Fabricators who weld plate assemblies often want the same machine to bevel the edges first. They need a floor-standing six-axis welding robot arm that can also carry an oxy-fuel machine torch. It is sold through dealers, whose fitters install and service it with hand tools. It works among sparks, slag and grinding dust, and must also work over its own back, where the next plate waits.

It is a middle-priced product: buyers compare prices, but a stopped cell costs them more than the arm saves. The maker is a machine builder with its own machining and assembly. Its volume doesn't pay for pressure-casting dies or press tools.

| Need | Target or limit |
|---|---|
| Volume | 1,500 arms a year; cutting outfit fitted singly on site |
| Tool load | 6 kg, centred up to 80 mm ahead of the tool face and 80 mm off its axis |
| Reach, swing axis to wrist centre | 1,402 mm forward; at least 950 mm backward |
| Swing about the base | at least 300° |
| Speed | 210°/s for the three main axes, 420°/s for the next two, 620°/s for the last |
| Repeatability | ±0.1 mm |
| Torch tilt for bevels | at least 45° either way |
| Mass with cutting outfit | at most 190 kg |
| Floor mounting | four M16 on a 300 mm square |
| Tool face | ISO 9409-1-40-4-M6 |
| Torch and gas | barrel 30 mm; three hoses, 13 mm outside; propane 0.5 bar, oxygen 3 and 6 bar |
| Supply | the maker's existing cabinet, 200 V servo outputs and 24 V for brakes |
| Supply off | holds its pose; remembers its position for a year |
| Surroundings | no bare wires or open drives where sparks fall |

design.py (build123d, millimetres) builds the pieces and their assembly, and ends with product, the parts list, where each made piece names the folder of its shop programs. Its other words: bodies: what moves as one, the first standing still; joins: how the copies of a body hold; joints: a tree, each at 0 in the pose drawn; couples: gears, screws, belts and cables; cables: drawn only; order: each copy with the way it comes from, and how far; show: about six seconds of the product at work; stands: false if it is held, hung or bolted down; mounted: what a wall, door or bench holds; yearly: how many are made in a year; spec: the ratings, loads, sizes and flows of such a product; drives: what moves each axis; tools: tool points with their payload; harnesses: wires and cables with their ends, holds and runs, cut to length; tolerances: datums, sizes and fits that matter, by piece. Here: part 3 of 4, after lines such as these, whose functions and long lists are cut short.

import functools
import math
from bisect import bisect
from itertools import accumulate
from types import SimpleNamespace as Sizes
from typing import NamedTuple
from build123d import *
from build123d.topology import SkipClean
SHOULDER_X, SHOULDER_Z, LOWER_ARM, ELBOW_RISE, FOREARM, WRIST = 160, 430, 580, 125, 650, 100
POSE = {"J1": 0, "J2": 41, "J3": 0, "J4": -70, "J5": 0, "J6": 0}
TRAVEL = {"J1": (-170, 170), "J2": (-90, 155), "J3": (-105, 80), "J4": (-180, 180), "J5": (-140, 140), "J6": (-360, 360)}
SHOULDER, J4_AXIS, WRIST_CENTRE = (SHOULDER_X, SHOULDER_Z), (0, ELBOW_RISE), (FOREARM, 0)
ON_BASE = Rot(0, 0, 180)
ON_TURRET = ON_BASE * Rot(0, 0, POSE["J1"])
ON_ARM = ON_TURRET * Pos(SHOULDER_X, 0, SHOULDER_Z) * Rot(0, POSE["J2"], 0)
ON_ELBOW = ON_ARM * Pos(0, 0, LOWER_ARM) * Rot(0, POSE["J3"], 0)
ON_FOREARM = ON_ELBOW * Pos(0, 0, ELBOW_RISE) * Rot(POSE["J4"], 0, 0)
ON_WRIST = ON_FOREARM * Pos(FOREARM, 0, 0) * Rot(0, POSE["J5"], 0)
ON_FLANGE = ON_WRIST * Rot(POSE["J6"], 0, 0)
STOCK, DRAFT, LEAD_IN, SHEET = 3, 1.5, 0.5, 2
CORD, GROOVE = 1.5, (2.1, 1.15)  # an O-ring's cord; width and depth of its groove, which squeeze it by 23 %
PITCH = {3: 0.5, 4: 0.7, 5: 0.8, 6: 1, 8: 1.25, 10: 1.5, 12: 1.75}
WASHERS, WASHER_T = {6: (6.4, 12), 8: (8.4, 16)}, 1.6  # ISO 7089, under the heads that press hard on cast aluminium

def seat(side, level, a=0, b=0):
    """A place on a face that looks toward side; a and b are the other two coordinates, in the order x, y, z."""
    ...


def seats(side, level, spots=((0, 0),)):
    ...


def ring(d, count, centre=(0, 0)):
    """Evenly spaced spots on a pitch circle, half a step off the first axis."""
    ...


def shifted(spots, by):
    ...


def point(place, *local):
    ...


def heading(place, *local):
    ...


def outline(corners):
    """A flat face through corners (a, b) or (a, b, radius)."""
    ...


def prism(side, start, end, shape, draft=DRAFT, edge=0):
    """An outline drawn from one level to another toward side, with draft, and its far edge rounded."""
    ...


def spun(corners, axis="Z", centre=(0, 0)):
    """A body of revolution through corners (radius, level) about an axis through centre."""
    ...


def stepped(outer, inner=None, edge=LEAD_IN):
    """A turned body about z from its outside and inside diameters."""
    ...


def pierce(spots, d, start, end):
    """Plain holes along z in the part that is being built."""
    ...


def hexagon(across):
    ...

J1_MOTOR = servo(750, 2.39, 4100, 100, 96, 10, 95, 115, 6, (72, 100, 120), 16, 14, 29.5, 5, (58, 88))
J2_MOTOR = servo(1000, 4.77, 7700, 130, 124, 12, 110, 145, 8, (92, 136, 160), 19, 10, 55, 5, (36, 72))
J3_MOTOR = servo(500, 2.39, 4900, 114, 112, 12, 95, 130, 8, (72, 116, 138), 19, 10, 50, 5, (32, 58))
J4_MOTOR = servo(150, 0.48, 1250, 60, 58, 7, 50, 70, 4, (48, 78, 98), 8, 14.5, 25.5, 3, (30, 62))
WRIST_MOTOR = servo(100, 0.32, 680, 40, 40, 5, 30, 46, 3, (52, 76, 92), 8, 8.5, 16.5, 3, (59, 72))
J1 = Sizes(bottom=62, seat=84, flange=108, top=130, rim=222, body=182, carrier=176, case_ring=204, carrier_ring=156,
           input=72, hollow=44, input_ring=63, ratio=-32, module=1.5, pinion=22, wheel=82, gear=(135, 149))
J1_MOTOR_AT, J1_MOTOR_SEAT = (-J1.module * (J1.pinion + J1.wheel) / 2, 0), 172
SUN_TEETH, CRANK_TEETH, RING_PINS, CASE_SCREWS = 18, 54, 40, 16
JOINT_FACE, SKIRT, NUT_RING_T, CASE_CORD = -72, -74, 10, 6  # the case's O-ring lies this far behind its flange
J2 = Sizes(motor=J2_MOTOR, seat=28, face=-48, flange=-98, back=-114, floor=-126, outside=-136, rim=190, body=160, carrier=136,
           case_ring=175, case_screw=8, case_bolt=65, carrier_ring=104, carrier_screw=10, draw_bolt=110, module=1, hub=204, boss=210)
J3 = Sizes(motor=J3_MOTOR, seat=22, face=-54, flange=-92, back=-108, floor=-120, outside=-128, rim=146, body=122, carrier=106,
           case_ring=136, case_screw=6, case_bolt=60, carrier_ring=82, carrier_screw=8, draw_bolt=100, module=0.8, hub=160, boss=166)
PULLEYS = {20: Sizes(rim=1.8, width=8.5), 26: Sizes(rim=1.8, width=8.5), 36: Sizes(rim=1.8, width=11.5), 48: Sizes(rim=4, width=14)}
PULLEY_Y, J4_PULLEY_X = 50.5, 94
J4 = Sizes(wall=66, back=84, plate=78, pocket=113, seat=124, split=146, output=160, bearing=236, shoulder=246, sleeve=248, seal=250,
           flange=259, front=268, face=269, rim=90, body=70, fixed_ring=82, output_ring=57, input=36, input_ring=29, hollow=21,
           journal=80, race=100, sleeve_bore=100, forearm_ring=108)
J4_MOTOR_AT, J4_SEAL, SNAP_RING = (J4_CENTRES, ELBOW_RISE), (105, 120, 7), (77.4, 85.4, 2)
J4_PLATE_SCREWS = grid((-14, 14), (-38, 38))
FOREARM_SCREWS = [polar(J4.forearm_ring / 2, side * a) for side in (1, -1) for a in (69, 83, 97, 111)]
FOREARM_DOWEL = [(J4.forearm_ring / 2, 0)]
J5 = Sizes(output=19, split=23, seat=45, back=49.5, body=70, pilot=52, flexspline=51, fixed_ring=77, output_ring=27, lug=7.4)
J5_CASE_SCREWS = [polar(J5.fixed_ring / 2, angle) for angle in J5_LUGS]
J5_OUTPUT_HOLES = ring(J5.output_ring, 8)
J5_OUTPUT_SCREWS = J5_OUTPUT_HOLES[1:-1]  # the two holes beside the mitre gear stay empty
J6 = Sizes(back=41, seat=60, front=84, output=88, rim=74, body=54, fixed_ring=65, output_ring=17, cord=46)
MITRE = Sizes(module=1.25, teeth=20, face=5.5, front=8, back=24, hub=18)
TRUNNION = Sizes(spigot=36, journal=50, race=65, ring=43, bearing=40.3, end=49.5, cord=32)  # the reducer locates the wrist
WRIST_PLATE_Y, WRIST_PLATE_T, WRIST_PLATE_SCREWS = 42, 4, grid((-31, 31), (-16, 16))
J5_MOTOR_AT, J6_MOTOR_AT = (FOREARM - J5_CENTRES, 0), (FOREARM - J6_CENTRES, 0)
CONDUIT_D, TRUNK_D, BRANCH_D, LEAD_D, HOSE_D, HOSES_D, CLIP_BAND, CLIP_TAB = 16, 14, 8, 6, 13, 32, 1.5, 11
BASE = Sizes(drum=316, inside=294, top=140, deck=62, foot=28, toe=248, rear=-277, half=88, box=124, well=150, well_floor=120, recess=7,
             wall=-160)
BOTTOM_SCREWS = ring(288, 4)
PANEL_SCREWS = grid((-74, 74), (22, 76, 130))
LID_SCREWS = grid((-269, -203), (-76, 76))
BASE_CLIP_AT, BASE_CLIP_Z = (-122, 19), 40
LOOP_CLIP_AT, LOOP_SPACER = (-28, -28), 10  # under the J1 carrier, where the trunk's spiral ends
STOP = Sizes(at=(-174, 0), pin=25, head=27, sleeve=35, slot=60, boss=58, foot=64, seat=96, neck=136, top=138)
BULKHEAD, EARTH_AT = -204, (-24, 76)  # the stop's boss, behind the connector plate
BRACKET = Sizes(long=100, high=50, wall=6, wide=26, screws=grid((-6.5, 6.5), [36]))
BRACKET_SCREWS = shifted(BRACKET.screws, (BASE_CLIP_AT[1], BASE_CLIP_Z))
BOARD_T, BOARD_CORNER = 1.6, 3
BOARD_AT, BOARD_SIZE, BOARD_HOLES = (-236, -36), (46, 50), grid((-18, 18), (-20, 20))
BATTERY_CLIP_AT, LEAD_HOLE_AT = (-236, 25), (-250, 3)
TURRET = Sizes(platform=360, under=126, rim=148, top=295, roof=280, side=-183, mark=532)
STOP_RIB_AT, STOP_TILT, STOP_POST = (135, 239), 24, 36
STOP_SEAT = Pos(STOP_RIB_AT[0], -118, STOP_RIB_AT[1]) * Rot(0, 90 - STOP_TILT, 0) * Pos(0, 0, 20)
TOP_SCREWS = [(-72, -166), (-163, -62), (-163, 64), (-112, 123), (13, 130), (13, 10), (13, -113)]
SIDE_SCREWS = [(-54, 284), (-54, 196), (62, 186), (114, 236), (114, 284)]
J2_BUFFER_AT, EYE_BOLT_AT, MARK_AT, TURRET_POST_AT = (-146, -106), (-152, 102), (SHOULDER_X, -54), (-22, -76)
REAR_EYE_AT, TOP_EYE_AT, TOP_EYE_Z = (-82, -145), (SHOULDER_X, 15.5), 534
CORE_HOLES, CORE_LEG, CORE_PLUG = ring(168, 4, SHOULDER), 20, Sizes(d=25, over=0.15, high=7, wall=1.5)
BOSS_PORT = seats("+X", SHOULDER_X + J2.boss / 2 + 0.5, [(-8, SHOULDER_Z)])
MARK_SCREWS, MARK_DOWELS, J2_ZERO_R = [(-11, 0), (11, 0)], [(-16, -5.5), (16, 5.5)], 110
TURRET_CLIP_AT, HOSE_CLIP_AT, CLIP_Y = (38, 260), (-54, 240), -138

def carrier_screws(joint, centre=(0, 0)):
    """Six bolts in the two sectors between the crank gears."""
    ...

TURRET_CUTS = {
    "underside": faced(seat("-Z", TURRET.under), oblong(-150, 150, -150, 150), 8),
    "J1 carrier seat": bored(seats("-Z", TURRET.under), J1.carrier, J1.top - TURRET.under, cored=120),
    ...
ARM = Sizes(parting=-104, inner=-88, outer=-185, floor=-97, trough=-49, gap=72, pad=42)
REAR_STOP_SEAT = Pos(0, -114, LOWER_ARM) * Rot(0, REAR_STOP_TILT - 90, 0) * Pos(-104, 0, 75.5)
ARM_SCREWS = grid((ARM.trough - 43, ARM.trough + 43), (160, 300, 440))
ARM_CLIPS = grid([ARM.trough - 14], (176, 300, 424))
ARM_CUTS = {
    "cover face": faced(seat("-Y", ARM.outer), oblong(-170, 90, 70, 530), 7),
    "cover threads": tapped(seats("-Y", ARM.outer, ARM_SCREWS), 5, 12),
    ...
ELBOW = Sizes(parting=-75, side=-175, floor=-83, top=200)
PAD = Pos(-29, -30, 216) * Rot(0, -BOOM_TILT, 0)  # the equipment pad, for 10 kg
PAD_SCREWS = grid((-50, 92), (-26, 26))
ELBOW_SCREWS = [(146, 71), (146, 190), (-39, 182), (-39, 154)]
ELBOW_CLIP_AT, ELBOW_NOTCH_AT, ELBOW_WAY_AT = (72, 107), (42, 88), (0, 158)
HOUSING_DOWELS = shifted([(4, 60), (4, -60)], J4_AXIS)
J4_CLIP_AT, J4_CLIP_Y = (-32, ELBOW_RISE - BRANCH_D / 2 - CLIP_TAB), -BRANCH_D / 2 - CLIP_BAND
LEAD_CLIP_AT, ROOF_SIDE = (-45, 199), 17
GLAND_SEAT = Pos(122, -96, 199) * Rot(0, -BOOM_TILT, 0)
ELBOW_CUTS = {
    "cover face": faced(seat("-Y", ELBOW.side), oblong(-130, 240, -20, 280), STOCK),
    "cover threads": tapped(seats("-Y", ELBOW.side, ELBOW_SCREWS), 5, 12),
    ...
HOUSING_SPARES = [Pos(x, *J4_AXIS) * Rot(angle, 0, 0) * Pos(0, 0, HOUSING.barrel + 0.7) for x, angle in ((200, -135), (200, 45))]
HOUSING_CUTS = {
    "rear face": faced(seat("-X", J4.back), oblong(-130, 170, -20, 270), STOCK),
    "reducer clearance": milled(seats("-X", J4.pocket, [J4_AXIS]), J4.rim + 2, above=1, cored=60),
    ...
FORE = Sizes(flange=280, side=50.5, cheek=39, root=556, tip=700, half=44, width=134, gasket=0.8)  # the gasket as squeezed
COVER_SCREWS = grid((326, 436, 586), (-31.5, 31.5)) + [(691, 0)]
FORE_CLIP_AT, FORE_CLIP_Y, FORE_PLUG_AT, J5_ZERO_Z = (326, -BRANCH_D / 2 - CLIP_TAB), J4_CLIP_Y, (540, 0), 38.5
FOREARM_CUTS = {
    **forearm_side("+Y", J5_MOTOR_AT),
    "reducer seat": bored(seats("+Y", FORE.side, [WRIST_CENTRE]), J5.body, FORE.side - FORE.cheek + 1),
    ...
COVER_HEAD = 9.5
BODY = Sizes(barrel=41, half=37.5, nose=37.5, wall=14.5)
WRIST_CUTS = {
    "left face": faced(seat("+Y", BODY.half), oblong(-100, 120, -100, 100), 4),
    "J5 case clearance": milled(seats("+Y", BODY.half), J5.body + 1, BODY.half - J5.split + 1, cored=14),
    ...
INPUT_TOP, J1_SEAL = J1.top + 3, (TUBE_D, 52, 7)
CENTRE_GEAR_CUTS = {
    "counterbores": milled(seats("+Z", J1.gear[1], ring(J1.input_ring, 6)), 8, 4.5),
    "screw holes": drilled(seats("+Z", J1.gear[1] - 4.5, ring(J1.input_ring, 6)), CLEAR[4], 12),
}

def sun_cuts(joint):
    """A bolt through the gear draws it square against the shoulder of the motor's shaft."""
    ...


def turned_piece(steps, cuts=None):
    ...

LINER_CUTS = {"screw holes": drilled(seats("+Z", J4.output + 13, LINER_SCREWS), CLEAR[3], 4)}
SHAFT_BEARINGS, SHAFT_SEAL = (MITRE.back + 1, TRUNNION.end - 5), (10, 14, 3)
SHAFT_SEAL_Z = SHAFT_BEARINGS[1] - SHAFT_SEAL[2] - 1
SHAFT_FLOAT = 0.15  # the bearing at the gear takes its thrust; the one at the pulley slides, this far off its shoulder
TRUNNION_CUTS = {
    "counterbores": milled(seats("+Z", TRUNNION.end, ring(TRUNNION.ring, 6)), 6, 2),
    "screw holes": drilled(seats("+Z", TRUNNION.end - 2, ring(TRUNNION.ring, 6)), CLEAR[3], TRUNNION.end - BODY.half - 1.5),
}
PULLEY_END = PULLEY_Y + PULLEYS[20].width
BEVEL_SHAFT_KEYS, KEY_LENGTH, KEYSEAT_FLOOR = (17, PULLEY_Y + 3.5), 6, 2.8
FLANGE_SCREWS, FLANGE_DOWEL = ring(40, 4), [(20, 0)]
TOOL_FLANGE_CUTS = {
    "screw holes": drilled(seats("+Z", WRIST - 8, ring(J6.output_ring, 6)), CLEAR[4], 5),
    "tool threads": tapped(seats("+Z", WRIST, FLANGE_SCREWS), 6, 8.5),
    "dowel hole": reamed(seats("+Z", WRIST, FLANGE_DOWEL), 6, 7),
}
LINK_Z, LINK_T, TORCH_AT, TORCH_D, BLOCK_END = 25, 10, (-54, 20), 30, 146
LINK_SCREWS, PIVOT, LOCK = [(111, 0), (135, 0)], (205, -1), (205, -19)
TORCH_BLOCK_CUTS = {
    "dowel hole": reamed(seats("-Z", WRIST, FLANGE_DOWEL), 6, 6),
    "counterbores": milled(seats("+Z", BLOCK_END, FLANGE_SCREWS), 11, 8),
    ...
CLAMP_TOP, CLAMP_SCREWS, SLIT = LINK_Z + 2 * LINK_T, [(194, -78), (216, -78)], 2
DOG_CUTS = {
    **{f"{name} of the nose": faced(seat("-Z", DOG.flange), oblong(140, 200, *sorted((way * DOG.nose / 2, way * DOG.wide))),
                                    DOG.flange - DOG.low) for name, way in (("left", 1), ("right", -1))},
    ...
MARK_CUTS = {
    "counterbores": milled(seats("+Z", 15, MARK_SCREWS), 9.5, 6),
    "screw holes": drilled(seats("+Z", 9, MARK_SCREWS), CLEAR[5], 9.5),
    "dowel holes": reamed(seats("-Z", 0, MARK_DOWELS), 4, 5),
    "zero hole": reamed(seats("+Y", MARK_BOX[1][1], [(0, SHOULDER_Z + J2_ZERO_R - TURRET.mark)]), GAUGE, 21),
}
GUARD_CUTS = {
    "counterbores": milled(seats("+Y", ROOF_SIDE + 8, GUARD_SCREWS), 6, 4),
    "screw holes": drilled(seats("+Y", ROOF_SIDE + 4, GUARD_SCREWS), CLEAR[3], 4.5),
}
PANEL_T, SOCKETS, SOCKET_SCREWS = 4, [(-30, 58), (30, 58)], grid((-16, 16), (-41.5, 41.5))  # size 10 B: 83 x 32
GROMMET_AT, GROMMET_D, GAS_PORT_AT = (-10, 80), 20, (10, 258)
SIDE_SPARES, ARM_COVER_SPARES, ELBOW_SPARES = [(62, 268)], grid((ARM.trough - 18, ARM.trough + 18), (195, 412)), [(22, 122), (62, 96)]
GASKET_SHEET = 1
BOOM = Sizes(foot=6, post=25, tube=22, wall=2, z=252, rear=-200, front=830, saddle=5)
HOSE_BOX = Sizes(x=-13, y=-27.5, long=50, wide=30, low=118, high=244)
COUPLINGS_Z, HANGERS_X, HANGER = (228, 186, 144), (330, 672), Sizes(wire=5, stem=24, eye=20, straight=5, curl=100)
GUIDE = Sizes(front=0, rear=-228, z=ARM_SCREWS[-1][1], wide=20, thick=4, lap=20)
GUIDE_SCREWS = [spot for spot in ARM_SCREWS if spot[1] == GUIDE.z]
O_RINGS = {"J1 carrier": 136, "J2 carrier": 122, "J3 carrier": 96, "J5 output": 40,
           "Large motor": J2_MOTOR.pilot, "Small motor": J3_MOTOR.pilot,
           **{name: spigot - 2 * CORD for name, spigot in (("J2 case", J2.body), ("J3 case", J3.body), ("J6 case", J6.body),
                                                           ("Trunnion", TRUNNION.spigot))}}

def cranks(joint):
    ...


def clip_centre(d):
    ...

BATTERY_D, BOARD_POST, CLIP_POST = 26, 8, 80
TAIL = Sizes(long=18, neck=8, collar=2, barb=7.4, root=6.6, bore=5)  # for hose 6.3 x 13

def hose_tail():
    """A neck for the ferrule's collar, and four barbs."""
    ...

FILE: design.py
def make_hose_ferrule():
    """As crimped: its collar grips the tail's neck, and its sleeve squeezes the hose's wall on to the barbs."""
    return turned_piece(((0, (HOSE_D + 1.4, TAIL.long)), (0, (TAIL.neck, TAIL.collar), (HOSE_D - 0.6, TAIL.long)), 0.3))


COUPLING_TAILS = [seat("+Z", 8), seat("-Z", -HOSE_BOX.long - 10)]


def make_hose_coupling():
    """Its hexagon bears at z = 0; a hose tail stands at each end."""
    with BuildPart() as coupling:
        add(stepped((-HOSE_BOX.long - 10, (14, 8))))
        extrude(outline(hexagon(19)), 8)
        add([place * hose_tail() for place in COUPLING_TAILS])
        pierce([(0, 0)], TAIL.bore, -90, 30)
    return coupling.part


def make_tube_plug():
    bore = BOOM.tube - 2 * BOOM.wall
    ribs = [step for z in (-9, -6, -3) for step in ((bore - 2, z), (bore + 0.2, z + 1))]
    return turned_piece(((-11, *ribs, (bore - 2, 0), (BOOM.tube, 2)), None, 0.3))


def rod(start, end, d):
    way = Vector(end) - Vector(start)
    return Solid.make_cylinder(d / 2, way.length, Plane(start, z_dir=way))


# The torch lies along z, with its x across the flange's y. Inlets: fuel, preheat oxygen, cutting oxygen.
TORCH = Sizes(body=152, barrel=182, nut=432, end=446, tip=484, arrestor=76)
INLETS = [(12, 40, 142), (-30, 22, 112), (-36, -2, 112)]
INLET_THREADS = (14, 12, 12)  # the fuel's is larger and left-handed, so that the gases can't be crossed
VALVES = [((0, 0, 170), (-46, 4, 170)), ((-20, 10, 134), (-46, 34, 130)), ((0, 0, 166), (-8, 40, 170))]


def make_torch():
    with BuildPart() as torch:
        add(stepped((TORCH.body, (36, TORCH.barrel), (TORCH_D, TORCH.nut)), edge=2))
        add(prism("+Z", TORCH.nut, TORCH.end, hexagon(22), 0))
        for (x, y, z), d in zip(INLETS, INLET_THREADS):
            add([rod((x / 4, y / 4, TORCH.body + 10), (x, y, z + 12), 11), Pos(x, y, 0) * prism("+Z", z, z + 20, hexagon(d + 5), 0)])
        for root, top in VALVES:
            knob = Vector(top) - (Vector(top) - Vector(root)).normalized() * 10
            add([rod(root, top, 10), rod(knob, top, 22)])
        pierce([(0, 0)], 14, TORCH.end - 10, TORCH.end)
        for (x, y, z), d in zip(INLETS, INLET_THREADS):
            pierce([(x, y)], d, z, z + 9)
    return torch.part


def make_nozzle():
    with BuildPart() as nozzle:
        add(spun([(1.5, TORCH.end - 8), (7, TORCH.end - 8), (7, TORCH.end), (8.5, TORCH.end), (8.5, TORCH.end + 14), (5, TORCH.tip),
                  (0.8, TORCH.tip)]))
    return nozzle.part


ARRESTOR_TAIL = seat("-Z", -TORCH.arrestor)


def arrestor(thread):
    with BuildPart() as body:
        add(stepped((-TORCH.arrestor, (14, -62), (21, -8), (thread + 3, 0), (thread, 7))))
        add([prism("+Z", -TORCH.arrestor, -65, hexagon(17), 0), ARRESTOR_TAIL * hose_tail()])
        pierce([(0, 0)], TAIL.bore, -100, 7)
    return body.part


# ---------------------------------------------------------------- List of pieces
WHITE, BLUE, RED, BLACK = "#e9e7dc paint", "#2f5878 paint", "#a63a28 paint", "#1c1b20 paint"
# The A356 links are solution-treated and aged to T6, 200 MPa of yield, as a part of their casting step
CAST_AL, BAR_AL, STEEL, SHEET_STEEL, GEAR_STEEL = ("aluminium A356", "aluminium 6061-T6", "mild steel S235", "steel DC01",
                                                   "case-hardening steel 16MnCr5")
MADE = [
    ("cast iron", BLUE, ["Base"]),
    ("ductile iron", WHITE, ["Turret"]),
    (CAST_AL, WHITE, ["Lower arm", "Elbow housing", "J4 housing", "Forearm", "Forearm cover", "Wrist body"]),
    (GEAR_STEEL, "steel", ["J1 pinion", "Centre gear", "J2 input gear", "J3 input gear"]),
    ("aluminium 7075-T6", "aluminium", ["J4 shaft"]),
    ("steel C45", "steel", ["Trunnion", "Bevel shaft", "Cable tube"]),
    ("steel C45", "blackened steel", ["Tool flange"]),
    ("bearing steel 100Cr6", "steel", ["Seal sleeve"]),
    ("alloy steel 42CrMo4", "blackened steel", ["Stop dog"]),
    (STEEL, "blackened steel", ["Stop pin"]),
    ("structural steel S355", "blackened steel", ["J2 nut ring", "J3 nut ring"]),
    ("acetal (POM)", "white plastic", ["Cable liner", "J1 liner"]),
    (BAR_AL, "aluminium", ["Pulley 20", "Pulley 26", "Pulley 36", "Pulley 48", "J4 motor plate", "Torch link", "Torch clamp"]),
    (BAR_AL, "black anodised aluminium", ["Torch block"]),
    (BAR_AL, WHITE, ["Zero block", "Belt guard"]),
    (SHEET_STEEL, WHITE, ["Turret cover", "Turret side cover", "Arm cover", "Elbow cover"]),
    (SHEET_STEEL, BLUE, ["Bottom plate", "Battery lid"]),
    (STEEL, BLUE, ["Connector plate"]),
    (STEEL, "zinc steel", ["Wrist motor plate", "Cable bracket"]),
    (SHEET_STEEL, "zinc steel", ["Pulley rim"]),
    ("structural steel S355", RED, ["Boom foot", "Boom post", "Boom", "Hose box", "Hose hanger", "Hose guide"]),
    ("rubber NBR", "black rubber", ["Cover gasket"]),
    ("FR4", "green plastic", ["Battery board"]),
]
PIECES = {name: {"folder": name.lower().replace(" ", "_"), "material": material, "finish": finish}
          for material, finish, names in MADE for name in names}


def threads(d, start, end, spots=((0, 0),), male=False, pitch=0):
    return [{"male": male, "d": d, "pitch": pitch or PITCH[d], "from": [*spot, start], "to": [*spot, end]} for spot in spots]


def buy(piece, name, grams=0, finish="steel", **more):
    PIECES[piece] = {"bought": name, "finish": finish, **({"grams": grams} if grams else {}), **more}


MOTORS = {"J1": J1_MOTOR, "J2": J2_MOTOR, "J3": J3_MOTOR, "J4": J4_MOTOR, "Wrist": WRIST_MOTOR}
for axis, motor in MOTORS.items():
    unit = (f"AC servo motor 200 V {motor.watts} W, {motor.torque} N m, to {4500 if motor.square > 60 else 6000} rpm, "
            f"{motor.square} square, oil-tight, with 24 V brake and 17-bit absolute encoder")
    for part, share in (("stator", 0.55), ("brake", 0.22), ("encoder", 0.05)):
        buy(f"{axis} {part}", unit, round(motor.grams * share), BLACK)
    buy(f"{axis} rotor", unit, round(motor.grams * 0.18), threads=threads(motor.end_screw, motor.tip, motor.tip - 3 * motor.end_screw))

unit = "single-stage cycloidal reducer, 31:1, 490 N m, with main bearings and a hollow input shaft on its own bearings, sealed and greased"
buy("J1 reducer case", unit, 3400)
buy("J1 reducer carrier", unit, 10500, threads=threads(6, J1.bottom, J1.bottom + 12, [LOOP_CLIP_AT]))
buy("J1 reducer input", unit, 700, threads=threads(4, INPUT_TOP, INPUT_TOP - 12, ring(J1.input_ring, 6)))
# At this number a year, the reducers' maker drills the carriers to the arm's bolt pattern before he hardens them
for axis, size, grams in (("J2", "size 40, 121:1, 412 N m", 9300), ("J3", "size 20, 121:1, 167 N m", 4700)):
    unit = f"two-stage cycloidal reducer, {size}, plain bolt holes in case and carrier, with main bearings and seal"
    buy(f"{axis} reducer case", unit, round(grams * 0.4))
    buy(f"{axis} reducer carrier", unit, round(grams * 0.52))
    buy(f"{axis} reducer crank", unit, round(grams * 0.04))
unit = "hollow strain wave reducer, size 20, 50:1, 33 N m, with crossed roller bearing"
buy("J4 reducer case", unit, 620)
buy("J4 reducer output", unit, 480, threads=threads(4, J4.output, J4.output - 11, ring(J4.output_ring, 8)))
buy("J4 wave generator", unit, 280, threads=threads(3, J4_PULLEY_X + 12, J4_PULLEY_X + 22, ring(J4.input_ring, 4)))
unit = "flat strain wave reducer, size 20, 70 x 30.5, 50:1, 17 N m, with crossed roller bearing and input shaft"
buy("J5 reducer case", unit, 360)
buy("J5 reducer output", unit, 230, threads=threads(4, J5.output, J5.output + 9, J5_OUTPUT_HOLES))
buy("J5 wave generator", unit, 110, threads=threads(3, PULLEY_END - 0.5, PULLEY_END - 9.5))
unit = "strain wave reducer, size 17, 50:1, 11 N m, with crossed roller bearing and input shaft"
buy("J6 reducer case", unit, 400, "blackened steel")
buy("J6 reducer output", unit, 260, threads=threads(4, J6.output, J6.output - 10, ring(J6.output_ring, 6)))
buy("J6 wave generator", unit, 90, threads=threads(3, -MITRE.front - 0.5, -MITRE.front - 9.5))
buy("Mitre gear", "hardened mitre gear, module 1.25, 20 teeth, bore 8 with keyway", 30)
for axis, size in (("J4", "252-3M-9"), ("J5", "426-3M-6"), ("J6", "570-3M-6")):
    buy(f"{axis} belt", f"timing belt HTD {size}", 9, "black rubber", material="rubber")
for name, unit, grams in (("J4 bearing", "ball bearing 6816-2RS C3, 80 x 100 x 10", 75),
                          ("J5 bearing", "ball bearing 6810-2RS C3, 50 x 65 x 7", 26),
                          ("Shaft bearing", "BEARING 688", 0)):
    buy(f"{name} inner", unit, grams)
    buy(f"{name} outer", unit, grams)
for name, size, grams in (("J1 lip seal", J1_SEAL, 12), ("J4 lip seal", J4_SEAL, 40), ("Shaft seal", SHAFT_SEAL, 0.5)):
    buy(name, "shaft seal {} x {} x {}".format(*size), grams, "black rubber", material="rubber NBR")
for name, bore in O_RINGS.items():
    buy(f"{name} O-ring", f"ORING {bore:g}x{CORD}", finish="black rubber", material="rubber NBR")
buy("End screw", "ISO7380 M3x8")
buy("End washer", "shaft end washer 3.2 x 11 x 0.8", 0.5)
buy("Pinion washer", "shaft end washer 5.3 x 20 x 1.5", 3)
buy("Earth washer", "toothed contact washer 5.3 x 10 x 1", 0.4, "zinc steel")
buy("Clip spacer", f"spacer sleeve 6.4 x 14 x {LOOP_SPACER}", 10, "zinc steel")
buy("Shim", "shim ring 8 x 10.5 x 1", 0.3)
buy("Snap ring", "snap ring for shafts WR 80, 77.4 x 85.4 x 2", 16, "blackened steel", material="spring steel", flexible=True)
buy("Core plug", f"cup plug DIN 443, {CORE_PLUG.d}", 10, "zinc steel")
buy("Gland", "GLAND M12", finish="black plastic")
buy("Blanking screw", "ISO4026 M10x10", finish="blackened steel")
buy("Hexagon screw", "ISO4017 M10x16", finish="zinc steel")
for d in WASHERS:
    buy(f"Washer M{d}", f"ISO7089 M{d}", finish="blackened steel")
buy("Key", "parallel key DIN 6885 A 2 x 2 x 6", 0.2)
buy("Dowel 4", "ISO2338 4x8")
buy("Dowel 5", "ISO2338 5x10")
buy("Dowel 6", "ISO2338 6x12")
buy("Grease plug", "taper plug DIN 906 M10 x 1", 3, "blackened steel", threads=threads(10, 0, -7, male=True, pitch=1))
buy("Buffer", "urethane stop buffer 30 x 20 on a steel core with M8 stud", 50, "#dcd79c plastic", threads=threads(8, 0, -13, male=True))
buy("Stop sleeve", "urethane spring bush 25 x 35 x 40", 23, "#dcd79c plastic", material="TPU")
buy("Eye bolt", "lifting eye bolt DIN 580 M10", 110, "zinc steel", threads=threads(10, 0, -17, male=True))
for name, d, height, stud in (("Board post", 3, BOARD_POST, 6), ("Buffer post", 8, STOP_POST, 13), ("Clip post", 6, CLIP_POST, 10)):
    buy(name, f"hexagon spacer M{d} x {height}, male and female", finish=WHITE if d == 8 else "zinc steel",
        threads=threads(d, 0, -stud, male=True) + threads(d, height, height - 2 * d))
for name, d in (("Conduit clip", CONDUIT_D), ("Trunk clip", TRUNK_D), ("Branch clip", BRANCH_D), ("Lead clip", LEAD_D),
                ("Battery clip", BATTERY_D), ("Hose clip", HOSES_D)):
    buy(name, f"cushioned P-clip DIN 3016, {d} x 12", d * 0.6, "zinc steel")
buy("Grommet", "slit grommet 11 x 20 x 2", 3, "black rubber", material="rubber")
for name, grams in (("Socket", 190), ("Hood", 230)):
    buy(name, "heavy-duty connector, size 10 B, 42 crimp contacts and earth, 250 V 10 A", grams, "#77797d paint")
buy("Battery", "lithium battery ER26500, 3.6 V 8.5 Ah, with fuse and lead", 52, "#5b3f8f plastic")
buy("Gas port", "bulkhead gas port M16, plugged", 45, "brass", threads=threads(16, 0, -12, male=True, pitch=1.5))
buy("Gas port nut", "lock nut M16 x 1.5", 9, "brass", threads=threads(16, 0, 5, pitch=1.5))
buy("Hose coupling", "bulkhead hose coupling M14, barbed for 6.3 mm hose", 80, "chrome",
    threads=threads(14, -40, -HOSE_BOX.long - 10, male=True, pitch=1.5))
buy("Coupling nut", "lock nut M14 x 1.5", 10, "chrome", threads=threads(14, 0, 8, pitch=1.5))
buy("Hose ferrule", "interlocking crimp ferrule for gas hose 6.3 x 13", 6, "chrome")
buy("Tube plug", "ribbed plug for tube 22 x 2", 3, "#a63a28 plastic", material="LDPE")
buy("Torch", "oxy-fuel machine cutting torch, barrel 30, three valves, left-hand fuel inlet", 1300, "brass",
    threads=threads(14, TORCH.end, TORCH.end - 10, pitch=1)
    + [threads(d, z, z + 9, [(x, y)], pitch=1)[0] for (x, y, z), d in zip(INLETS, INLET_THREADS)])
buy("Nozzle", "cutting nozzle no. 2", 60, "copper", threads=threads(14, TORCH.end, TORCH.end - 8, male=True, pitch=1))
for name, gas, hand, d in (("Fuel arrestor", "fuel gas", "left", INLET_THREADS[0]), ("Arrestor", "oxygen", "right", INLET_THREADS[1])):
    buy(name, f"flashback arrestor for {gas}, {hand}-hand M{d} x 1, with union and barbed tail", 120, "brass",
        threads=threads(d, 0, 7, male=True, pitch=1))

# ---------------------------------------------------------------- Copies, in the order of assembly
PLACES, BODIES = {}, {"base": []}


def copies(piece, body, places):
    """Enters copies of a piece on a body, and gives their names."""
    known, names = PLACES.setdefault(piece, []), []
    for place in places if isinstance(places, list) else [places]:
        known.append(place)
        names.append(f"{piece}-{len(known)}")
    BODIES.setdefault(body, []).extend(names)
    return names


def put(names, source, travel, **more):
    """A step: the copies come in from the z direction of the place named as source."""
    return {"put": names, "from": heading(source), "travel": travel, **more}

def by_path(names, frame, *moves):
    """A step whose way out is several straight moves in a frame."""
    return {"put": names, "path": [list(Vector(point(frame, *move)) - frame.position) for move in moves]}


def fit(piece, body, places, travel=30, **more):
    return put(copies(piece, body, places), places[0] if isinstance(places, list) else places, travel, **more)


def screws(d, length, body, frame, places):
    """Grade 12.9. All screws go in with medium thread locker."""
    buy(f"Screw M{d}x{length}", f"ISO4762 M{d}x{length}", finish="blackened steel")
    return fit(f"Screw M{d}x{length}", body, [frame * place for place in places], length + 2)


def washered(d, length, body, frame, places):
    return [fit(f"Washer M{d}", body, [frame * place for place in places], 45),
            screws(d, length, body, frame, [place * Pos(0, 0, WASHER_T) for place in places])]


def spigot_seal(name, body, place):
    return fit(f"{name} O-ring", body, place, 20)


def aside(name, steps, source, travel):
    return [{"group": name, "steps": steps}, put([f"@{name}"], source, travel)]


FLIP = Rot(180, 0, 0)


def motor_step(kind, axis, body, place):
    fixed = [name for part in ("stator", "brake", "encoder") for name in copies(f"{kind} {part}", body, place)]
    return put(fixed + copies(f"{kind} rotor", f"{axis} rotor", place), place * FLIP, 60)


def motor_screws(motor, length, body, place):
    return screws(motor.screw, length, body, place, seats("-Z", -motor.flange, ring(motor.circle, 4)))


def motor_seal(motor, body, place):
    name = "Large motor O-ring" if motor is J2_MOTOR else "Small motor O-ring"
    return fit(name, body, place * seat("-Z", GROOVE[1] - CORD / 2))


def end_fixing(body, place, disc_piece="End washer"):
    return [fit(disc_piece, body, place, 5), fit("End screw", body, place * Pos(0, 0, 0.8), 10)]


def belt_motor(kind, axis, body, place, teeth, screw_length):
    motor = MOTORS[kind]
    return [
        motor_step(kind, axis, body, place),
        fit(f"{kind} motor plate", body, place * (Rot(0, 0, 90) if kind == "J4" else Pos())),
        motor_screws(motor, screw_length, body, place),
        fit(f"Pulley {teeth}", f"{axis} rotor", place * Pos(0, 0, motor.shoulder)),
    ]


def pulley_fixing(axis, motor, teeth, disc_piece):
    return end_fixing(f"{axis} rotor", ON_MOTOR[axis] * Pos(0, 0, motor.shoulder + PULLEYS[teeth].width), disc_piece)


def bearing(name, inner_body, outer_body, place, source, travel=40):
    return put(copies(f"{name} inner", inner_body, place) + copies(f"{name} outer", outer_body, place), source, travel)


def clip(piece, body, place, length=12):
    return [fit(piece, body, place, 4), screws(6, length, body, place, seats("+Z", 2))]


def cycloid_steps(axis, joint, body, on_axis, on_arm):
    """Carrier to its housing; on_axis has its z along the joint, toward the motor.
    Two guide studs hold the nut ring to the case, and lead the lower arm on; its last two screws replace them."""
    unit = copies(f"{axis} reducer case", "lower arm", on_arm) + copies(f"{axis} reducer carrier", body, on_axis)
    for k, spot in enumerate(cranks(joint), 1):
        unit += copies(f"{axis} reducer crank", f"{axis} crank {k}", on_axis * Pos(*spot))
    sunk = GROOVE[1] - CORD / 2
    steps = [{"put": unit}, fit(f"{axis} carrier O-ring", body, on_axis * seat("+Z", joint.face - sunk)),
             spigot_seal(f"{axis} case", "lower arm", on_arm * seat("-Z", joint.flange - CASE_CORD)),
             fit(f"{axis} nut ring", "lower arm", on_arm * seat("+Z", SKIRT), 40)]
    return [*aside(f"{axis} reducer", steps, on_axis * FLIP, 60),
            screws(joint.carrier_screw, 80 if joint is J2 else 70, body, on_axis, seats("-Z", joint.back, carrier_screws(joint)))]


def grease_plugs(body, frame, ports):
    return fit("Grease plug", body, [frame * place * Pos(0, 0, 1) for place in ports.places])


def hub_steps(axis, joint):
    return [*washered(joint.case_screw, joint.case_bolt, "lower arm", ON_ARM, ARM_CUTS[f"{axis} counterbores"].places),
            grease_plugs("lower arm", ON_ARM, ARM_CUTS[f"{axis} outlet"])]


def geared_motor(axis, joint, body, place):
    motor = joint.motor
    steps = [motor_step(axis, axis, body, place), fit(f"{axis} input gear", f"{axis} rotor", place, 50),
             screws(motor.end_screw, joint.draw_bolt, f"{axis} rotor", place, sun_cuts(joint)["bolt hole"].places)]
    return [motor_seal(motor, body, place), *aside(f"{axis} motor", steps, place * FLIP, 170), motor_screws(motor, 25, body, place)]


UP, DOWN = Pos(), FLIP
J2_ON_TURRET, J2_ON_ARM = ON_TURRET * seat("+Y", 0, *SHOULDER), ON_ARM * seat("+Y", 0)
J3_ON_ARM, J3_ON_ELBOW = ON_ARM * seat("+Y", 0, 0, LOWER_ARM), ON_ELBOW * seat("+Y", 0)
J4_ON_ELBOW, J4_ON_FOREARM = ON_ELBOW * seat("+X", 0, *J4_AXIS), ON_FOREARM * seat("+X", 0)
J5_ON_FOREARM, J5_ON_WRIST = ON_FOREARM * seat("+Y", 0, *WRIST_CENTRE), ON_WRIST * seat("+Y", 0)
J6_ON_WRIST, J6_ON_FLANGE, ON_TRUNNION = ON_WRIST * seat("+X", 0), ON_FLANGE * seat("+X", 0), ON_WRIST * seat("-Y", 0)
ON_J6_INPUT, ON_TORCH, ON_PAD = J6_ON_WRIST * Rot(0, 0, 180 / MITRE.teeth), ON_FLANGE * seat("+X", 0, *TORCH_AT), ON_ELBOW * PAD
ON_MOTOR = {
    "J1": ON_TURRET * seat("-Z", J1_MOTOR_SEAT, *J1_MOTOR_AT) * Rot(0, 0, -90),
    "J2": J2_ON_TURRET * seat("-Z", J2.seat),
    "J3": J3_ON_ELBOW * seat("-Z", J3.seat),
    "J4": ON_ELBOW * seat("+X", J4.plate, *J4_MOTOR_AT) * Rot(0, 0, -90),
    "J5": ON_FOREARM * seat("+Y", WRIST_PLATE_Y, *J5_MOTOR_AT),
    "J6": ON_FOREARM * seat("-Y", -WRIST_PLATE_Y, *J6_MOTOR_AT),
}
ON_CLIP = {
    "battery": ON_BASE * seat("+Z", BASE.well_floor, *BATTERY_CLIP_AT) * Rot(0, 0, 90),
    "base": ON_BASE * seat("-Z", BASE_CLIP_Z, *BASE_CLIP_AT) * Rot(0, 0, 50),
    "loop": ON_TURRET * seat("-Z", J1.bottom - LOOP_SPACER, *LOOP_CLIP_AT) * Rot(0, 0, 135),
    "post": ON_TURRET * seat("+Z", J1_MOTOR_SEAT + CLIP_POST, *TURRET_POST_AT),
    "turret": ON_TURRET * seat("-Y", CLIP_Y, *TURRET_CLIP_AT) * Rot(0, 0, -30),
    "arm foot": ON_ARM * seat("-Y", CLIP_Y, *ARM_CLIPS[0]) * Rot(0, 0, 14),
    "arm middle": ON_ARM * seat("-Y", CLIP_Y, *ARM_CLIPS[1]),
    "arm head": ON_ARM * seat("-Y", CLIP_Y, *ARM_CLIPS[2]) * Rot(0, 0, -16),
    "elbow": ON_ELBOW * seat("-Y", CLIP_Y, *ELBOW_CLIP_AT) * Rot(0, 0, 155),
    "J4": ON_ELBOW * seat("+Y", J4_CLIP_Y, *J4_CLIP_AT) * Rot(0, 0, -90),
    "J4 lead": ON_ELBOW * seat("+Y", ROOF_SIDE, *LEAD_CLIP_AT) * Rot(0, 0, 180),
    "forearm": ON_FOREARM * seat("+Y", FORE_CLIP_Y, *FORE_CLIP_AT) * Rot(0, 0, -90),
    "hoses": ON_TURRET * seat("-Y", TURRET.side - SHEET, *HOSE_CLIP_AT) * Rot(0, 0, -40),
}
ON_SOCKET = [ON_BASE * seat("-X", BASE.rear - PANEL_T, *spot) for spot in SOCKETS]
ON_BRACKET = ON_BASE * seat("-Y", BASE_CLIP_AT[1], BULKHEAD - BRACKET.wall, BASE_CLIP_Z)
ON_MARK = ON_TURRET * seat("+Z", TURRET.mark, *MARK_AT)
ON_EARTH = ON_BASE * seat("-X", BULKHEAD, *EARTH_AT)
ON_BOARD = ON_BASE * seat("+Z", BASE.well_floor, *BOARD_AT)
ON_BATTERY = ON_CLIP["battery"] * Pos(*clip_centre(BATTERY_D)) * Rot(90, 0, 0)
ON_COUPLING = [ON_PAD * seat("+X", HOSE_BOX.x + HOSE_BOX.long / 2, HOSE_BOX.y, z) for z in COUPLINGS_Z]
ON_GUIDE = ON_ARM * seat("-Y", ARM.outer - SHEET)
ON_HANGER = [ON_PAD * Pos(x, 0, BOOM.z - BOOM.tube / 2) for x in HANGERS_X]
ON_HANGER.append(ON_GUIDE * seat("+X", GUIDE.rear + GUIDE.lap, GUIDE.z, GUIDE.thick + HANGER.wire / 2))
ON_INLET = [ON_TORCH * Pos(*inlet) for inlet in INLETS]

# The base is built up on a stand, which leaves its underside free.
J1_STEPS = [
    fit("Base", "base", ON_BASE),
    fit("Stop sleeve", "base", ON_BASE * seat("+Z", STOP.seat, *STOP.at), 60),
    fit("Stop pin", "base", ON_BASE * Pos(*STOP.at), 90),
    put(copies("J1 reducer case", "base", ON_BASE) + copies("J1 reducer carrier", "turret", ON_TURRET)
        + copies("J1 reducer input", "J1 input", ON_TURRET), UP, 100),
    screws(10, 45, "base", ON_BASE, seats("+Z", J1.flange, ring(J1.case_ring, 8))),
    fit("Centre gear", "J1 input", ON_TURRET),
    screws(4, 20, "J1 input", ON_TURRET, CENTRE_GEAR_CUTS["screw holes"].places),
    put(copies("J1 lip seal", "J1 input", ON_TURRET * seat("-Z", J1.gear[1])), UP, 30),
    fit("J1 carrier O-ring", "turret", ON_TURRET * seat("+Z", J1.top - GROOVE[1] + CORD / 2)),
    *aside("turret", [
        fit("Turret", "turret", ON_TURRET),
        put(copies("Cable tube", "turret", ON_TURRET), DOWN, 60),
        put(copies("Stop dog", "turret", ON_TURRET), DOWN, 40),
        screws(8, 16, "turret", ON_TURRET, DOG_CUTS["screw holes"].places),
        fit("Core plug", "turret", [ON_TURRET * place * Pos(0, 0, -LEAD_IN) for place in TURRET_CUTS["core holes"].places]),
        fit("Grease plug", "turret", ON_TURRET * BOSS_PORT[0]),
    ], UP, 100),
    screws(10, 80, "turret", ON_TURRET, seats("-Z", J1.bottom + 5, ring(J1.carrier_ring, 8))),
    put(copies("J1 liner", "turret", ON_TURRET), DOWN, 190),
    grease_plugs("turret", ON_TURRET, TURRET_CUTS["grease ports"]),
    motor_seal(J1_MOTOR, "turret", ON_MOTOR["J1"]),
    *aside("J1 motor", [
        motor_step("J1", "J1", "turret", ON_MOTOR["J1"]),
        fit("J1 pinion", "J1 rotor", ON_MOTOR["J1"]),
        fit("Pinion washer", "J1 rotor", ON_MOTOR["J1"] * seat("+Z", J1_MOTOR.tip + 0.5)),
        screws(5, 12, "J1 rotor", ON_MOTOR["J1"], seats("+Z", J1_MOTOR.tip + 2)),
    ], UP, 170),
    motor_screws(J1_MOTOR, 20, "turret", ON_MOTOR["J1"]),
]

J2_STEPS = [
    fit("Clip post", "turret", ON_TURRET * seat("+Z", J1_MOTOR_SEAT, *TURRET_POST_AT), 140),
    fit("Buffer", "turret", ON_TURRET * TURRET_CUTS["buffer thread"].places[0]),
    fit("Buffer post", "turret", ON_TURRET * STOP_SEAT),
    fit("Buffer", "turret", ON_TURRET * STOP_SEAT * Pos(0, 0, STOP_POST)),
    fit("Dowel 4", "turret", [ON_MARK * place for place in seats("+Z", -4, MARK_DOWELS)]),
    fit("Zero block", "turret", ON_MARK),
    screws(5, 16, "turret", ON_MARK, MARK_CUTS["screw holes"].places),
    fit("Blanking screw", "turret", ON_TURRET * seat("+Z", TOP_EYE_Z, *TOP_EYE_AT)),
    *cycloid_steps("J2", J2, "turret", J2_ON_TURRET, J2_ON_ARM),
    put(copies("Lower arm", "lower arm", ON_ARM), J2_ON_ARM * FLIP, 80),
    *hub_steps("J2", J2),
    *geared_motor("J2", J2, "turret", ON_MOTOR["J2"]),
    grease_plugs("turret", ON_TURRET, TURRET_CUTS["J2 inlet"]),
    fit("Buffer", "lower arm", [ON_ARM * place for place in ARM_CUTS["buffer threads"].places]),
    fit("Buffer", "lower arm", ON_ARM * REAR_STOP_SEAT),
    screws(6, 12, "lower arm", ON_ARM, ARM_CUTS["spare threads"].places),
]

J3_STEPS = [
    *aside("elbow", [
        fit("Elbow housing", "elbow", ON_ELBOW),
        *cycloid_steps("J3", J3, "elbow", J3_ON_ELBOW, J3_ON_ARM),
    ], J3_ON_ARM, 140),
    *hub_steps("J3", J3),
    *geared_motor("J3", J3, "elbow", ON_MOTOR["J3"]),
    grease_plugs("elbow", ON_ELBOW, ELBOW_CUTS["J3 inlet"]),
]

J4_STEPS = [
    fit("Dowel 5", "elbow", [ON_ELBOW * place for place in seats("+X", J4.back - 5, HOUSING_DOWELS)]),
    # The guard goes on first: the heads of the motor plate's screws would stand in the way of its own
    put(copies("Belt guard", "elbow", ON_ELBOW), J4_ON_ELBOW * FLIP, 30),
    screws(3, 10, "elbow", ON_ELBOW, GUARD_CUTS["screw holes"].places),
    *aside("J4 drive", [
        fit("J4 housing", "elbow", ON_ELBOW),
        *[fit("Grease plug", "elbow", ON_ELBOW * place) for place in HOUSING_CUTS["vent and drain"].places],
        *[screws(6, 8, "elbow", ON_ELBOW, [place]) for place in HOUSING_SPARES],
        put(copies("J4 reducer case", "elbow", J4_ON_ELBOW) + copies("J4 reducer output", "forearm", J4_ON_FOREARM)
            + copies("J4 wave generator", "J4 input", J4_ON_ELBOW), J4_ON_ELBOW * FLIP, 90),
        screws(4, 18, "elbow", J4_ON_ELBOW, seats("-Z", J4.pocket + 1, ring(J4.fixed_ring, 8))),
        fit("J4 lip seal", "elbow", J4_ON_ELBOW * seat("+Z", J4.seal)),
        *aside("J4 shaft", [
            fit("J4 shaft", "forearm", J4_ON_FOREARM),
            put(copies("Seal sleeve", "forearm", J4_ON_FOREARM), J4_ON_FOREARM * FLIP, 110),
            bearing("J4 bearing", "forearm", "elbow", J4_ON_ELBOW * seat("+Z", J4.bearing), J4_ON_ELBOW * FLIP, 100),
            fit("Snap ring", "forearm", J4_ON_FOREARM * seat("-Z", J4.bearing), 90),
        ], J4_ON_FOREARM, 130),
        screws(4, 18, "forearm", J4_ON_FOREARM, seats("+Z", J4.output + 10, ring(J4.output_ring, 8))),
        fit("Cable liner", "forearm", J4_ON_FOREARM, 220),
        screws(3, 10, "forearm", J4_ON_FOREARM, LINER_CUTS["screw holes"].places),
        fit("Pulley 48", "J4 input", J4_ON_ELBOW * seat("-Z", J4_PULLEY_X + PULLEYS[48].width), 55),
        screws(3, 20, "J4 input", J4_ON_ELBOW, seats("-Z", J4_PULLEY_X, ring(J4.input_ring, 4))),
        put(copies("J4 belt", "elbow", J4_ON_ELBOW * seat("+Z", J4_PULLEY_X + 0.5)), J4_ON_ELBOW * FLIP, 40),
        *aside("J4 motor", belt_motor("J4", "J4", "elbow", ON_MOTOR["J4"], 36, 12) + pulley_fixing("J4", J4_MOTOR, 36, "End washer"),
               J4_ON_ELBOW * FLIP, 50),
        screws(4, 14, "elbow", ON_ELBOW, seats("-X", J4.plate, shifted(J4_PLATE_SCREWS, J4_MOTOR_AT))),
    ], J4_ON_ELBOW, 130),
    *washered(8, 30, "elbow", ON_ELBOW, HOUSING_CUTS["screw seats"].places),
    fit("Dowel 5", "forearm", J4_ON_FOREARM * seat("+Z", J4.face - 5, *FOREARM_DOWEL[0])),
]

TRUNNION_GROUP = [
    fit("Trunnion", "wrist", ON_TRUNNION),
    bearing("J5 bearing", "wrist", "forearm", ON_TRUNNION * seat("+Z", TRUNNION.bearing), J5_ON_WRIST),
    bearing("Shaft bearing", "J6 shaft", "wrist", ON_TRUNNION * seat("+Z", SHAFT_BEARINGS[0]), J5_ON_WRIST),
    fit("Bevel shaft", "J6 shaft", ON_TRUNNION, 60),
    fit("Shaft seal", "wrist", ON_TRUNNION * seat("+Z", SHAFT_SEAL_Z)),
    spigot_seal("Trunnion", "wrist", ON_TRUNNION * seat("-Z", TRUNNION.cord)),
    bearing("Shaft bearing", "J6 shaft", "wrist", ON_TRUNNION * seat("+Z", SHAFT_BEARINGS[1]), ON_TRUNNION),
    fit("Shim", "J6 shaft", ON_TRUNNION * seat("+Z", TRUNNION.end)),
    fit("Key", "J6 shaft", [ON_TRUNNION * seat("+X", KEYSEAT_FLOOR, 0, z) for z in BEVEL_SHAFT_KEYS]),
    put(copies("Mitre gear", "J6 shaft", ON_TRUNNION), J5_ON_WRIST, 30),
    *end_fixing("J6 shaft", ON_TRUNNION * seat("-Z", MITRE.front)),
    fit("Pulley 20", "J6 shaft", ON_TRUNNION * seat("+Z", PULLEY_Y)),
    *end_fixing("J6 shaft", ON_TRUNNION * seat("+Z", PULLEY_END)),
]

WRIST_STEPS = [
    *aside("forearm", [
        fit("Forearm", "forearm", ON_FOREARM),
        put(copies("Wrist body", "wrist", ON_WRIST), J4_ON_FOREARM, 110),
        *aside("J5 reducer", [
            {"put": copies("J5 reducer case", "forearm", J5_ON_FOREARM) + copies("J5 reducer output", "wrist", J5_ON_WRIST)
             + copies("J5 wave generator", "J5 input", J5_ON_FOREARM)},
            fit("J5 output O-ring", "wrist", J5_ON_WRIST * seat("-Z", J5.output + GROOVE[1] - CORD / 2)),
        ], J5_ON_FOREARM, 50),
        screws(3, 10, "forearm", J5_ON_FOREARM, seats("+Z", J5.back, J5_CASE_SCREWS)),
        screws(4, 12, "wrist", J5_ON_WRIST, seats("-Z", BODY.wall, J5_OUTPUT_SCREWS)),
        *aside("trunnion", TRUNNION_GROUP, ON_TRUNNION, 70),
        screws(3, 20, "wrist", ON_TRUNNION, TRUNNION_CUTS["screw holes"].places),
        *aside("J6 reducer", [
            {"put": copies("J6 reducer case", "wrist", J6_ON_WRIST) + copies("J6 reducer output", "flange", J6_ON_FLANGE)
             + copies("J6 wave generator", "J6 input", ON_J6_INPUT * FLIP)},
            spigot_seal("J6 case", "wrist", J6_ON_WRIST * seat("-Z", J6.cord)),
            put(copies("Mitre gear", "J6 input", ON_J6_INPUT), J6_ON_WRIST * FLIP, 30),
            *end_fixing("J6 input", ON_J6_INPUT * seat("-Z", MITRE.front)),
        ], J6_ON_WRIST, 70),
        screws(4, 25, "wrist", J6_ON_WRIST, seats("+Z", J6.front - 6, ring(J6.fixed_ring, 6))),
        *[grease_plugs("wrist", ON_WRIST, WRIST_CUTS[port]) for port in ("inlet", "outlet")],
        fit("Tool flange", "flange", J6_ON_FLANGE),
        screws(4, 12, "flange", J6_ON_FLANGE, TOOL_FLANGE_CUTS["screw holes"].places),
        fit("Pulley 26", "J5 input", J5_ON_FOREARM * seat("+Z", PULLEY_Y)),
        *end_fixing("J5 input", J5_ON_FOREARM * seat("+Z", PULLEY_END)),
        *aside("J5 motor", belt_motor("Wrist", "J5", "forearm", ON_MOTOR["J5"], 20, 8), ON_MOTOR["J5"], 120),
        *aside("J6 motor", belt_motor("Wrist", "J6", "forearm", ON_MOTOR["J6"], 20, 8), ON_MOTOR["J6"], 120),
        fit("J5 belt", "forearm", J5_ON_FOREARM * seat("+Z", PULLEY_Y + 2) * Rot(0, 0, 180)),
        fit("J6 belt", "forearm", J5_ON_FOREARM * seat("-Z", -PULLEY_Y - 2) * Rot(0, 0, 180)),
        *[step for axis in ("J5", "J6") for step in pulley_fixing(axis, WRIST_MOTOR, 20, "Pulley rim")],
        *[screws(4, 12, "forearm", ON_MOTOR[axis], seats("+Z", WRIST_PLATE_T, WRIST_PLATE_SCREWS)) for axis in ("J5", "J6")],
        screws(6, 10, "forearm", ON_FOREARM, FOREARM_CUTS["plug thread"].places),
    ], J4_ON_FOREARM, 40),
    screws(5, 20, "forearm", J4_ON_FOREARM, seats("+Z", FORE.flange, FOREARM_SCREWS)),
]

CONDUIT_CLIPS = {"turret": "turret", "arm foot": "lower arm", "arm middle": "lower arm", "arm head": "lower arm", "elbow": "elbow"}
BRANCH_CLIPS = {"J4": "elbow", "forearm": "forearm"}
SUPPLY_STEPS = [
    *aside("battery", [fit("Battery clip", "base", ON_CLIP["battery"]), fit("Battery", "base", ON_BATTERY, 40)], UP, 40),
    screws(6, 12, "base", ON_CLIP["battery"], seats("+Z", 2)),
    fit("Board post", "base", [ON_BOARD * Pos(*spot) for spot in BOARD_HOLES], 40),
    fit("Battery board", "base", ON_BOARD * seat("+Z", BOARD_POST), 40),
    screws(3, 6, "base", ON_BOARD, seats("+Z", BOARD_POST + BOARD_T, BOARD_HOLES)),
    # The harnesses are laid here, the main one from the top down with its base ends still bare; then the clips close round them.
    *aside("cable bracket", [fit("Cable bracket", "base", ON_BRACKET), *clip("Trunk clip", "base", ON_CLIP["base"], 8)], ON_EARTH, 190),
    screws(5, 16, "base", ON_BASE, seats("-X", BULKHEAD - BRACKET.wall, BRACKET_SCREWS)),
    fit("Earth washer", "base", ON_EARTH),
    screws(5, 10, "base", ON_EARTH, seats("+Z", 1)),
    *clip("Trunk clip", "turret", ON_CLIP["post"]),
    fit("Clip spacer", "turret", ON_CLIP["loop"] * Pos(0, 0, -LOOP_SPACER), 10),
    *clip("Trunk clip", "turret", ON_CLIP["loop"], 20),
    *[step for name, body in CONDUIT_CLIPS.items() for step in clip("Conduit clip", body, ON_CLIP[name])],
    *[step for name, body in BRANCH_CLIPS.items() for step in clip("Branch clip", body, ON_CLIP[name])],
    *clip("Lead clip", "elbow", ON_CLIP["J4 lead"]),
    put(copies("Connector plate", "base", ON_BASE * seat("+X", BASE.rear - PANEL_T)), ON_SOCKET[0], 40),
    screws(5, 12, "base", ON_BASE, seats("-X", BASE.rear - PANEL_T, PANEL_SCREWS)),
    *[put(copies("Socket", "base", place) + copies("Hood", "base", place), place, 40) for place in ON_SOCKET],
    *[screws(4, 8, "base", place, seats("+Z", 4, SOCKET_SCREWS)) for place in ON_SOCKET],
]


def cover(piece, body, place, d, spots, spares=()):
    """A sheet cover is bedded on sealant, which isn't drawn"""
    steps = [fit(piece, body, place, 12), screws(d, 10, body, place, seats("+Z", SHEET, spots))]
    return steps + ([screws(4, 8, body, place, seats("+Z", SHEET, spares))] if spares else [])


def belt_cover(place):
    return [fit("Cover gasket", "forearm", place * Pos(0, 0, (FORE.gasket - GASKET_SHEET) / 2)),
            fit("Forearm cover", "forearm", place * seat("+Z", FORE.gasket)),
            screws(4, 16, "forearm", place, seats("+Z", FORE.gasket + COVER_HEAD, COVER_SCREWS))]


COVER_STEPS = [
    by_path(copies("Turret cover", "turret", ON_TURRET * seat("+Z", TURRET.top)), ON_TURRET, (0, 0, 22), (-320, 0, 0)),
    screws(5, 10, "turret", ON_TURRET, seats("+Z", TURRET.top + SHEET, TOP_SCREWS)),
    fit("Grommet", "turret", ON_TURRET * seat("+Z", TURRET.top, *GROMMET_AT)),
    fit("Hexagon screw", "turret", ON_TURRET * seat("+Z", TURRET.top + SHEET, *REAR_EYE_AT)),
    fit("Eye bolt", "turret", ON_TURRET * seat("+Z", TURRET.top, *EYE_BOLT_AT) * Rot(0, 0, -30)),
    *aside("side cover", [
        fit("Turret side cover", "turret", ON_TURRET * seat("-Y", TURRET.side)),
        fit("Gas port", "turret", ON_TURRET * seat("-Y", TURRET.side - SHEET, *GAS_PORT_AT)),
        fit("Gas port nut", "turret", ON_TURRET * seat("+Y", TURRET.side, *GAS_PORT_AT)),
    ], J2_ON_TURRET * FLIP, 40),
    screws(5, 10, "turret", ON_TURRET, seats("-Y", TURRET.side - SHEET, SIDE_SCREWS)),
    screws(4, 8, "turret", ON_TURRET, seats("-Y", TURRET.side - SHEET, SIDE_SPARES)),
    *cover("Arm cover", "lower arm", ON_ARM * seat("-Y", ARM.outer), 5, [spot for spot in ARM_SCREWS if spot not in GUIDE_SCREWS],
           ARM_COVER_SPARES),
    fit("Gland", "elbow", ON_ELBOW * GLAND_SEAT),
    *cover("Elbow cover", "elbow", ON_ELBOW * seat("-Y", ELBOW.side), 5, ELBOW_SCREWS, ELBOW_SPARES),
    *belt_cover(ON_FOREARM * seat("+Y", FORE.side)),
    *belt_cover(ON_FOREARM * seat("-Y", -FORE.side)),
    *cover("Battery lid", "base", ON_BASE * seat("+Z", BASE.well), 4, LID_SCREWS),
    *cover("Bottom plate", "base", ON_BASE * seat("-Z", BASE.recess), 4, BOTTOM_SCREWS),
]

SITE_STEPS = [
    *aside("boom", [
        fit("Boom foot", "elbow", ON_PAD),
        fit("Boom post", "elbow", ON_PAD),
        put(copies("Hose box", "elbow", ON_PAD * Pos(HOSE_BOX.x, HOSE_BOX.y)), J3_ON_ELBOW * FLIP, 30),
        put(copies("Boom", "elbow", ON_PAD * seat("+X", 0, 0, BOOM.z)), ON_PAD, 30),
        put(copies("Hose hanger", "elbow", ON_HANGER[:2]), ON_PAD * FLIP, 30),
    ], ON_PAD, 40),
    screws(8, 20, "elbow", ON_PAD, seats("+Z", BOOM.foot, PAD_SCREWS)),
    *[fit("Tube plug", "elbow", ON_PAD * seat(side, end, 0, BOOM.z)) for side, end in (("-X", BOOM.rear), ("+X", BOOM.front))],
    fit("Hose coupling", "elbow", ON_COUPLING, 110),
    fit("Coupling nut", "elbow", [place * seat("-Z", -HOSE_BOX.long) for place in ON_COUPLING]),
    *[fit("Hose ferrule", "elbow", [place * tail for place in ON_COUPLING]) for tail in COUPLING_TAILS],
    *clip("Hose clip", "turret", ON_CLIP["hoses"]),
    *aside("hose guide", [fit("Hose guide", "lower arm", ON_GUIDE), put(copies("Hose hanger", "lower arm", ON_HANGER[2]), ON_GUIDE, 30)],
           ON_GUIDE, 30),
    screws(5, 16, "lower arm", ON_GUIDE, seats("+Z", GUIDE.thick, GUIDE_SCREWS)),
    fit("Dowel 6", "flange", J6_ON_FLANGE * seat("+Z", WRIST - 7, *FLANGE_DOWEL[0])),
    fit("Torch block", "flange", J6_ON_FLANGE),
    screws(6, 45, "flange", J6_ON_FLANGE, TORCH_BLOCK_CUTS["screw holes"].places),
    fit("Torch link", "flange", ON_FLANGE * seat("+Z", LINK_Z)),
    screws(6, 20, "flange", ON_FLANGE, seats("+Z", LINK_Z + LINK_T, LINK_SCREWS)),
    *aside("torch", [
        fit("Torch", "flange", ON_TORCH),
        put(copies("Fuel arrestor", "flange", ON_INLET[0]) + copies("Arrestor", "flange", ON_INLET[1:]), ON_TORCH * FLIP, 20),
        fit("Hose ferrule", "flange", [place * ARRESTOR_TAIL for place in ON_INLET], 20),
        fit("Nozzle", "flange", ON_TORCH),
        put(copies("Torch clamp", "flange", ON_FLANGE), ON_TORCH, 320),
        screws(6, 40, "flange", ON_FLANGE, seats("+Z", CLAMP_TOP, CLAMP_SCREWS)),
    ], ON_FLANGE, 120),
    screws(10, 20, "flange", ON_FLANGE, seats("+Z", CLAMP_TOP, [PIVOT])),
    screws(6, 20, "flange", ON_FLANGE, seats("+Z", CLAMP_TOP, [LOCK])),
]

ORDER = [{"group": "robot", "steps": J1_STEPS + J2_STEPS + J3_STEPS + J4_STEPS + WRIST_STEPS + SUPPLY_STEPS + COVER_STEPS},
         {"put": ["@robot"]}, *SITE_STEPS]

PRESSED = [("Stop pin-1", "Base-1"), ("Cable tube-1", "Turret-1"), ("J1 liner-1", "Cable tube-1"), ("J1 lip seal-1", "Centre gear-1"),
           ("J4 lip seal-1", "J4 housing-1"), ("Seal sleeve-1", "J4 shaft-1"), ("J4 bearing inner-1", "J4 shaft-1"),
           ("J5 bearing inner-1", "Trunnion-1"), ("Shaft seal-1", "Trunnion-1"), ("Dowel 5-3", "J4 shaft-1"),
           ("Dowel 6-1", "Tool flange-1"), ("Shaft bearing outer-1", "Trunnion-1"),
           *[(f"Core plug-{k}", "Turret-1") for k in (1, 2, 3, 4)],
           *[(f"{piece}-{k}", host) for k in (1, 2) for piece, host in (
               ("Dowel 4", "Turret-1"), ("Dowel 5", "Elbow housing-1"), ("Tube plug", "Boom-1"))]]
WELDED = [("Boom post-1", "Boom foot-1"), ("Hose box-1", "Boom post-1"), ("Boom-1", "Boom post-1"), ("Hose hanger-1", "Boom-1"),
          ("Hose hanger-2", "Boom-1"), ("Hose hanger-3", "Hose guide-1")]  # MAG fillet welds
TAILS = 2 * [f"Hose coupling-{k}" for k in (1, 2, 3)] + ["Fuel arrestor-1", "Arrestor-1", "Arrestor-2"]
CRIMPED = [(f"Hose ferrule-{k}", fitting) for k, fitting in enumerate(TAILS, 1)]
CLAMPED = [("Battery-1", "Battery clip-1")]
JOINS = [[*pair, kind] for kind, pairs in (("press", PRESSED), ("weld", WELDED), ("crimp", CRIMPED), ("clamp", CLAMPED)) for pair in pairs]


# ---------------------------------------------------------------- Sizes held closer than the general tolerance
def dowel_holes(places):
    """Two round dowels enter two pieces only if the holes of both are placed closely."""
    return {"features": [{"at": point(place, 0, 0, -2), "size": "H7", "position": 0.02} for place in places]}


def shoulders(r, *levels):
    """The faces that set the float of the bevel shaft's bearings."""
    return {"features": [{"at": [r, 0, level], "place": 0.03} for level in levels]}


TOLERANCES = {
    "Elbow housing": dowel_holes(ELBOW_CUTS["J4 dowel holes"].places),
    "J4 housing": dowel_holes(HOUSING_CUTS["dowel holes"].places),
    "Turret": dowel_holes(TURRET_CUTS["zero block dowel holes"].places),
    "Zero block": dowel_holes(MARK_CUTS["dowel holes"].places),
    "Trunnion": shoulders(7.7, SHAFT_BEARINGS[0] + 5, SHAFT_BEARINGS[1] - SHAFT_FLOAT),
    "Bevel shaft": shoulders(4.4, SHAFT_BEARINGS[0] + 5, SHAFT_BEARINGS[1]),
}


# ---------------------------------------------------------------- Joints and gearing
def hinge(name, on, moves, place, level=0):
    joint = {"name": name, "type": "hinge", "on": on, "moves": moves, "at": point(place, 0, 0, level), "axis": heading(place)}
    return {**joint, "range": [end - POSE[name] for end in TRAVEL[name]]} if name in TRAVEL else joint


def spindle(body, on, place, level=0):
    return hinge(body, on, body, place, level)


def couple(follows, drive, ratio, follower, driver, **more):
    return {"follows": follows, "drive": drive, **({"ratio": ratio} if ratio else {}), "between": [follower, driver], **more}

JOINTS = [
    hinge("J1", "base", "turret", ON_TURRET, J1.seat),
    hinge("J2", "turret", "lower arm", J2_ON_TURRET, J2.flange),
    hinge("J3", "lower arm", "elbow", J3_ON_ARM, J3.flange),
    hinge("J4", "elbow", "forearm", J4_ON_ELBOW, J4.split),
    hinge("J5", "forearm", "wrist", J5_ON_FOREARM),
    hinge("J6", "wrist", "flange", J6_ON_WRIST, J6.front),
    spindle("J1 input", "turret", ON_TURRET, J1.top),
    spindle("J4 input", "elbow", J4_ON_ELBOW, J4.seat),
    spindle("J5 input", "forearm", J5_ON_FOREARM, J5.seat),
    spindle("J6 input", "wrist", J6_ON_WRIST, J6.back),
    spindle("J6 shaft", "wrist", ON_TRUNNION, BODY.half),
]
MOTOR_BODY = {"J1": "turret", "J2": "turret", "J3": "elbow", "J4": "elbow", "J5": "forearm", "J6": "forearm"}
JOINTS += [spindle(f"{axis} rotor", body, ON_MOTOR[axis]) for axis, body in MOTOR_BODY.items()]
COUPLES = [
    couple("J1 input", "J1", J1.ratio, "J1 reducer input-1", "J1 reducer carrier-1", unit=True),
    couple("J1 rotor", "J1 input", J1.wheel / J1.pinion, "J1 pinion-1", "Centre gear-1"),
    couple("J4 input", "J4", -50, "J4 wave generator-1", "J4 reducer output-1", unit=True),
    couple("J4 rotor", "J4 input", None, "Pulley 36-1", "Pulley 48-1", belt="J4 belt-1"),
    couple("J5 input", "J5", -50, "J5 wave generator-1", "J5 reducer output-1", unit=True),
    couple("J5 rotor", "J5 input", None, "Pulley 20-2", "Pulley 26-1", belt="J5 belt-1"),
    couple("J6 input", "J6", -50, "J6 wave generator-1", "J6 reducer output-1", unit=True),
    couple("J6 shaft", "J6 input", -1, "Mitre gear-1", "Mitre gear-2"),
    # The belt runs on the forearm and its shaft in the wrist, so the J6 motor also makes one turn for each turn of J5
    couple("J6 rotor", "J6 shaft", None, "Pulley 20-3", "Pulley 20-1", belt="J6 belt-1"),
]
for axis, joint, place, way in (("J2", J2, J2_ON_TURRET, 1), ("J3", J3, J3_ON_ELBOW, -1)):
    for k, spot in enumerate(cranks(joint), 1):
        moving = f"{axis} reducer case-1" if way > 0 else f"{axis} reducer carrier-1"
        JOINTS.append(spindle(f"{axis} crank {k}", MOTOR_BODY[axis], place * Pos(*spot), joint.flange))
        COUPLES.append(couple(f"{axis} crank {k}", axis, way * RING_PINS, f"{axis} reducer crank-{k}", moving, unit=True))
    COUPLES.append(couple(f"{axis} rotor", f"{axis} crank 1", CRANK_TEETH / SUN_TEETH, f"{axis} input gear-1", f"{axis} reducer crank-1"))
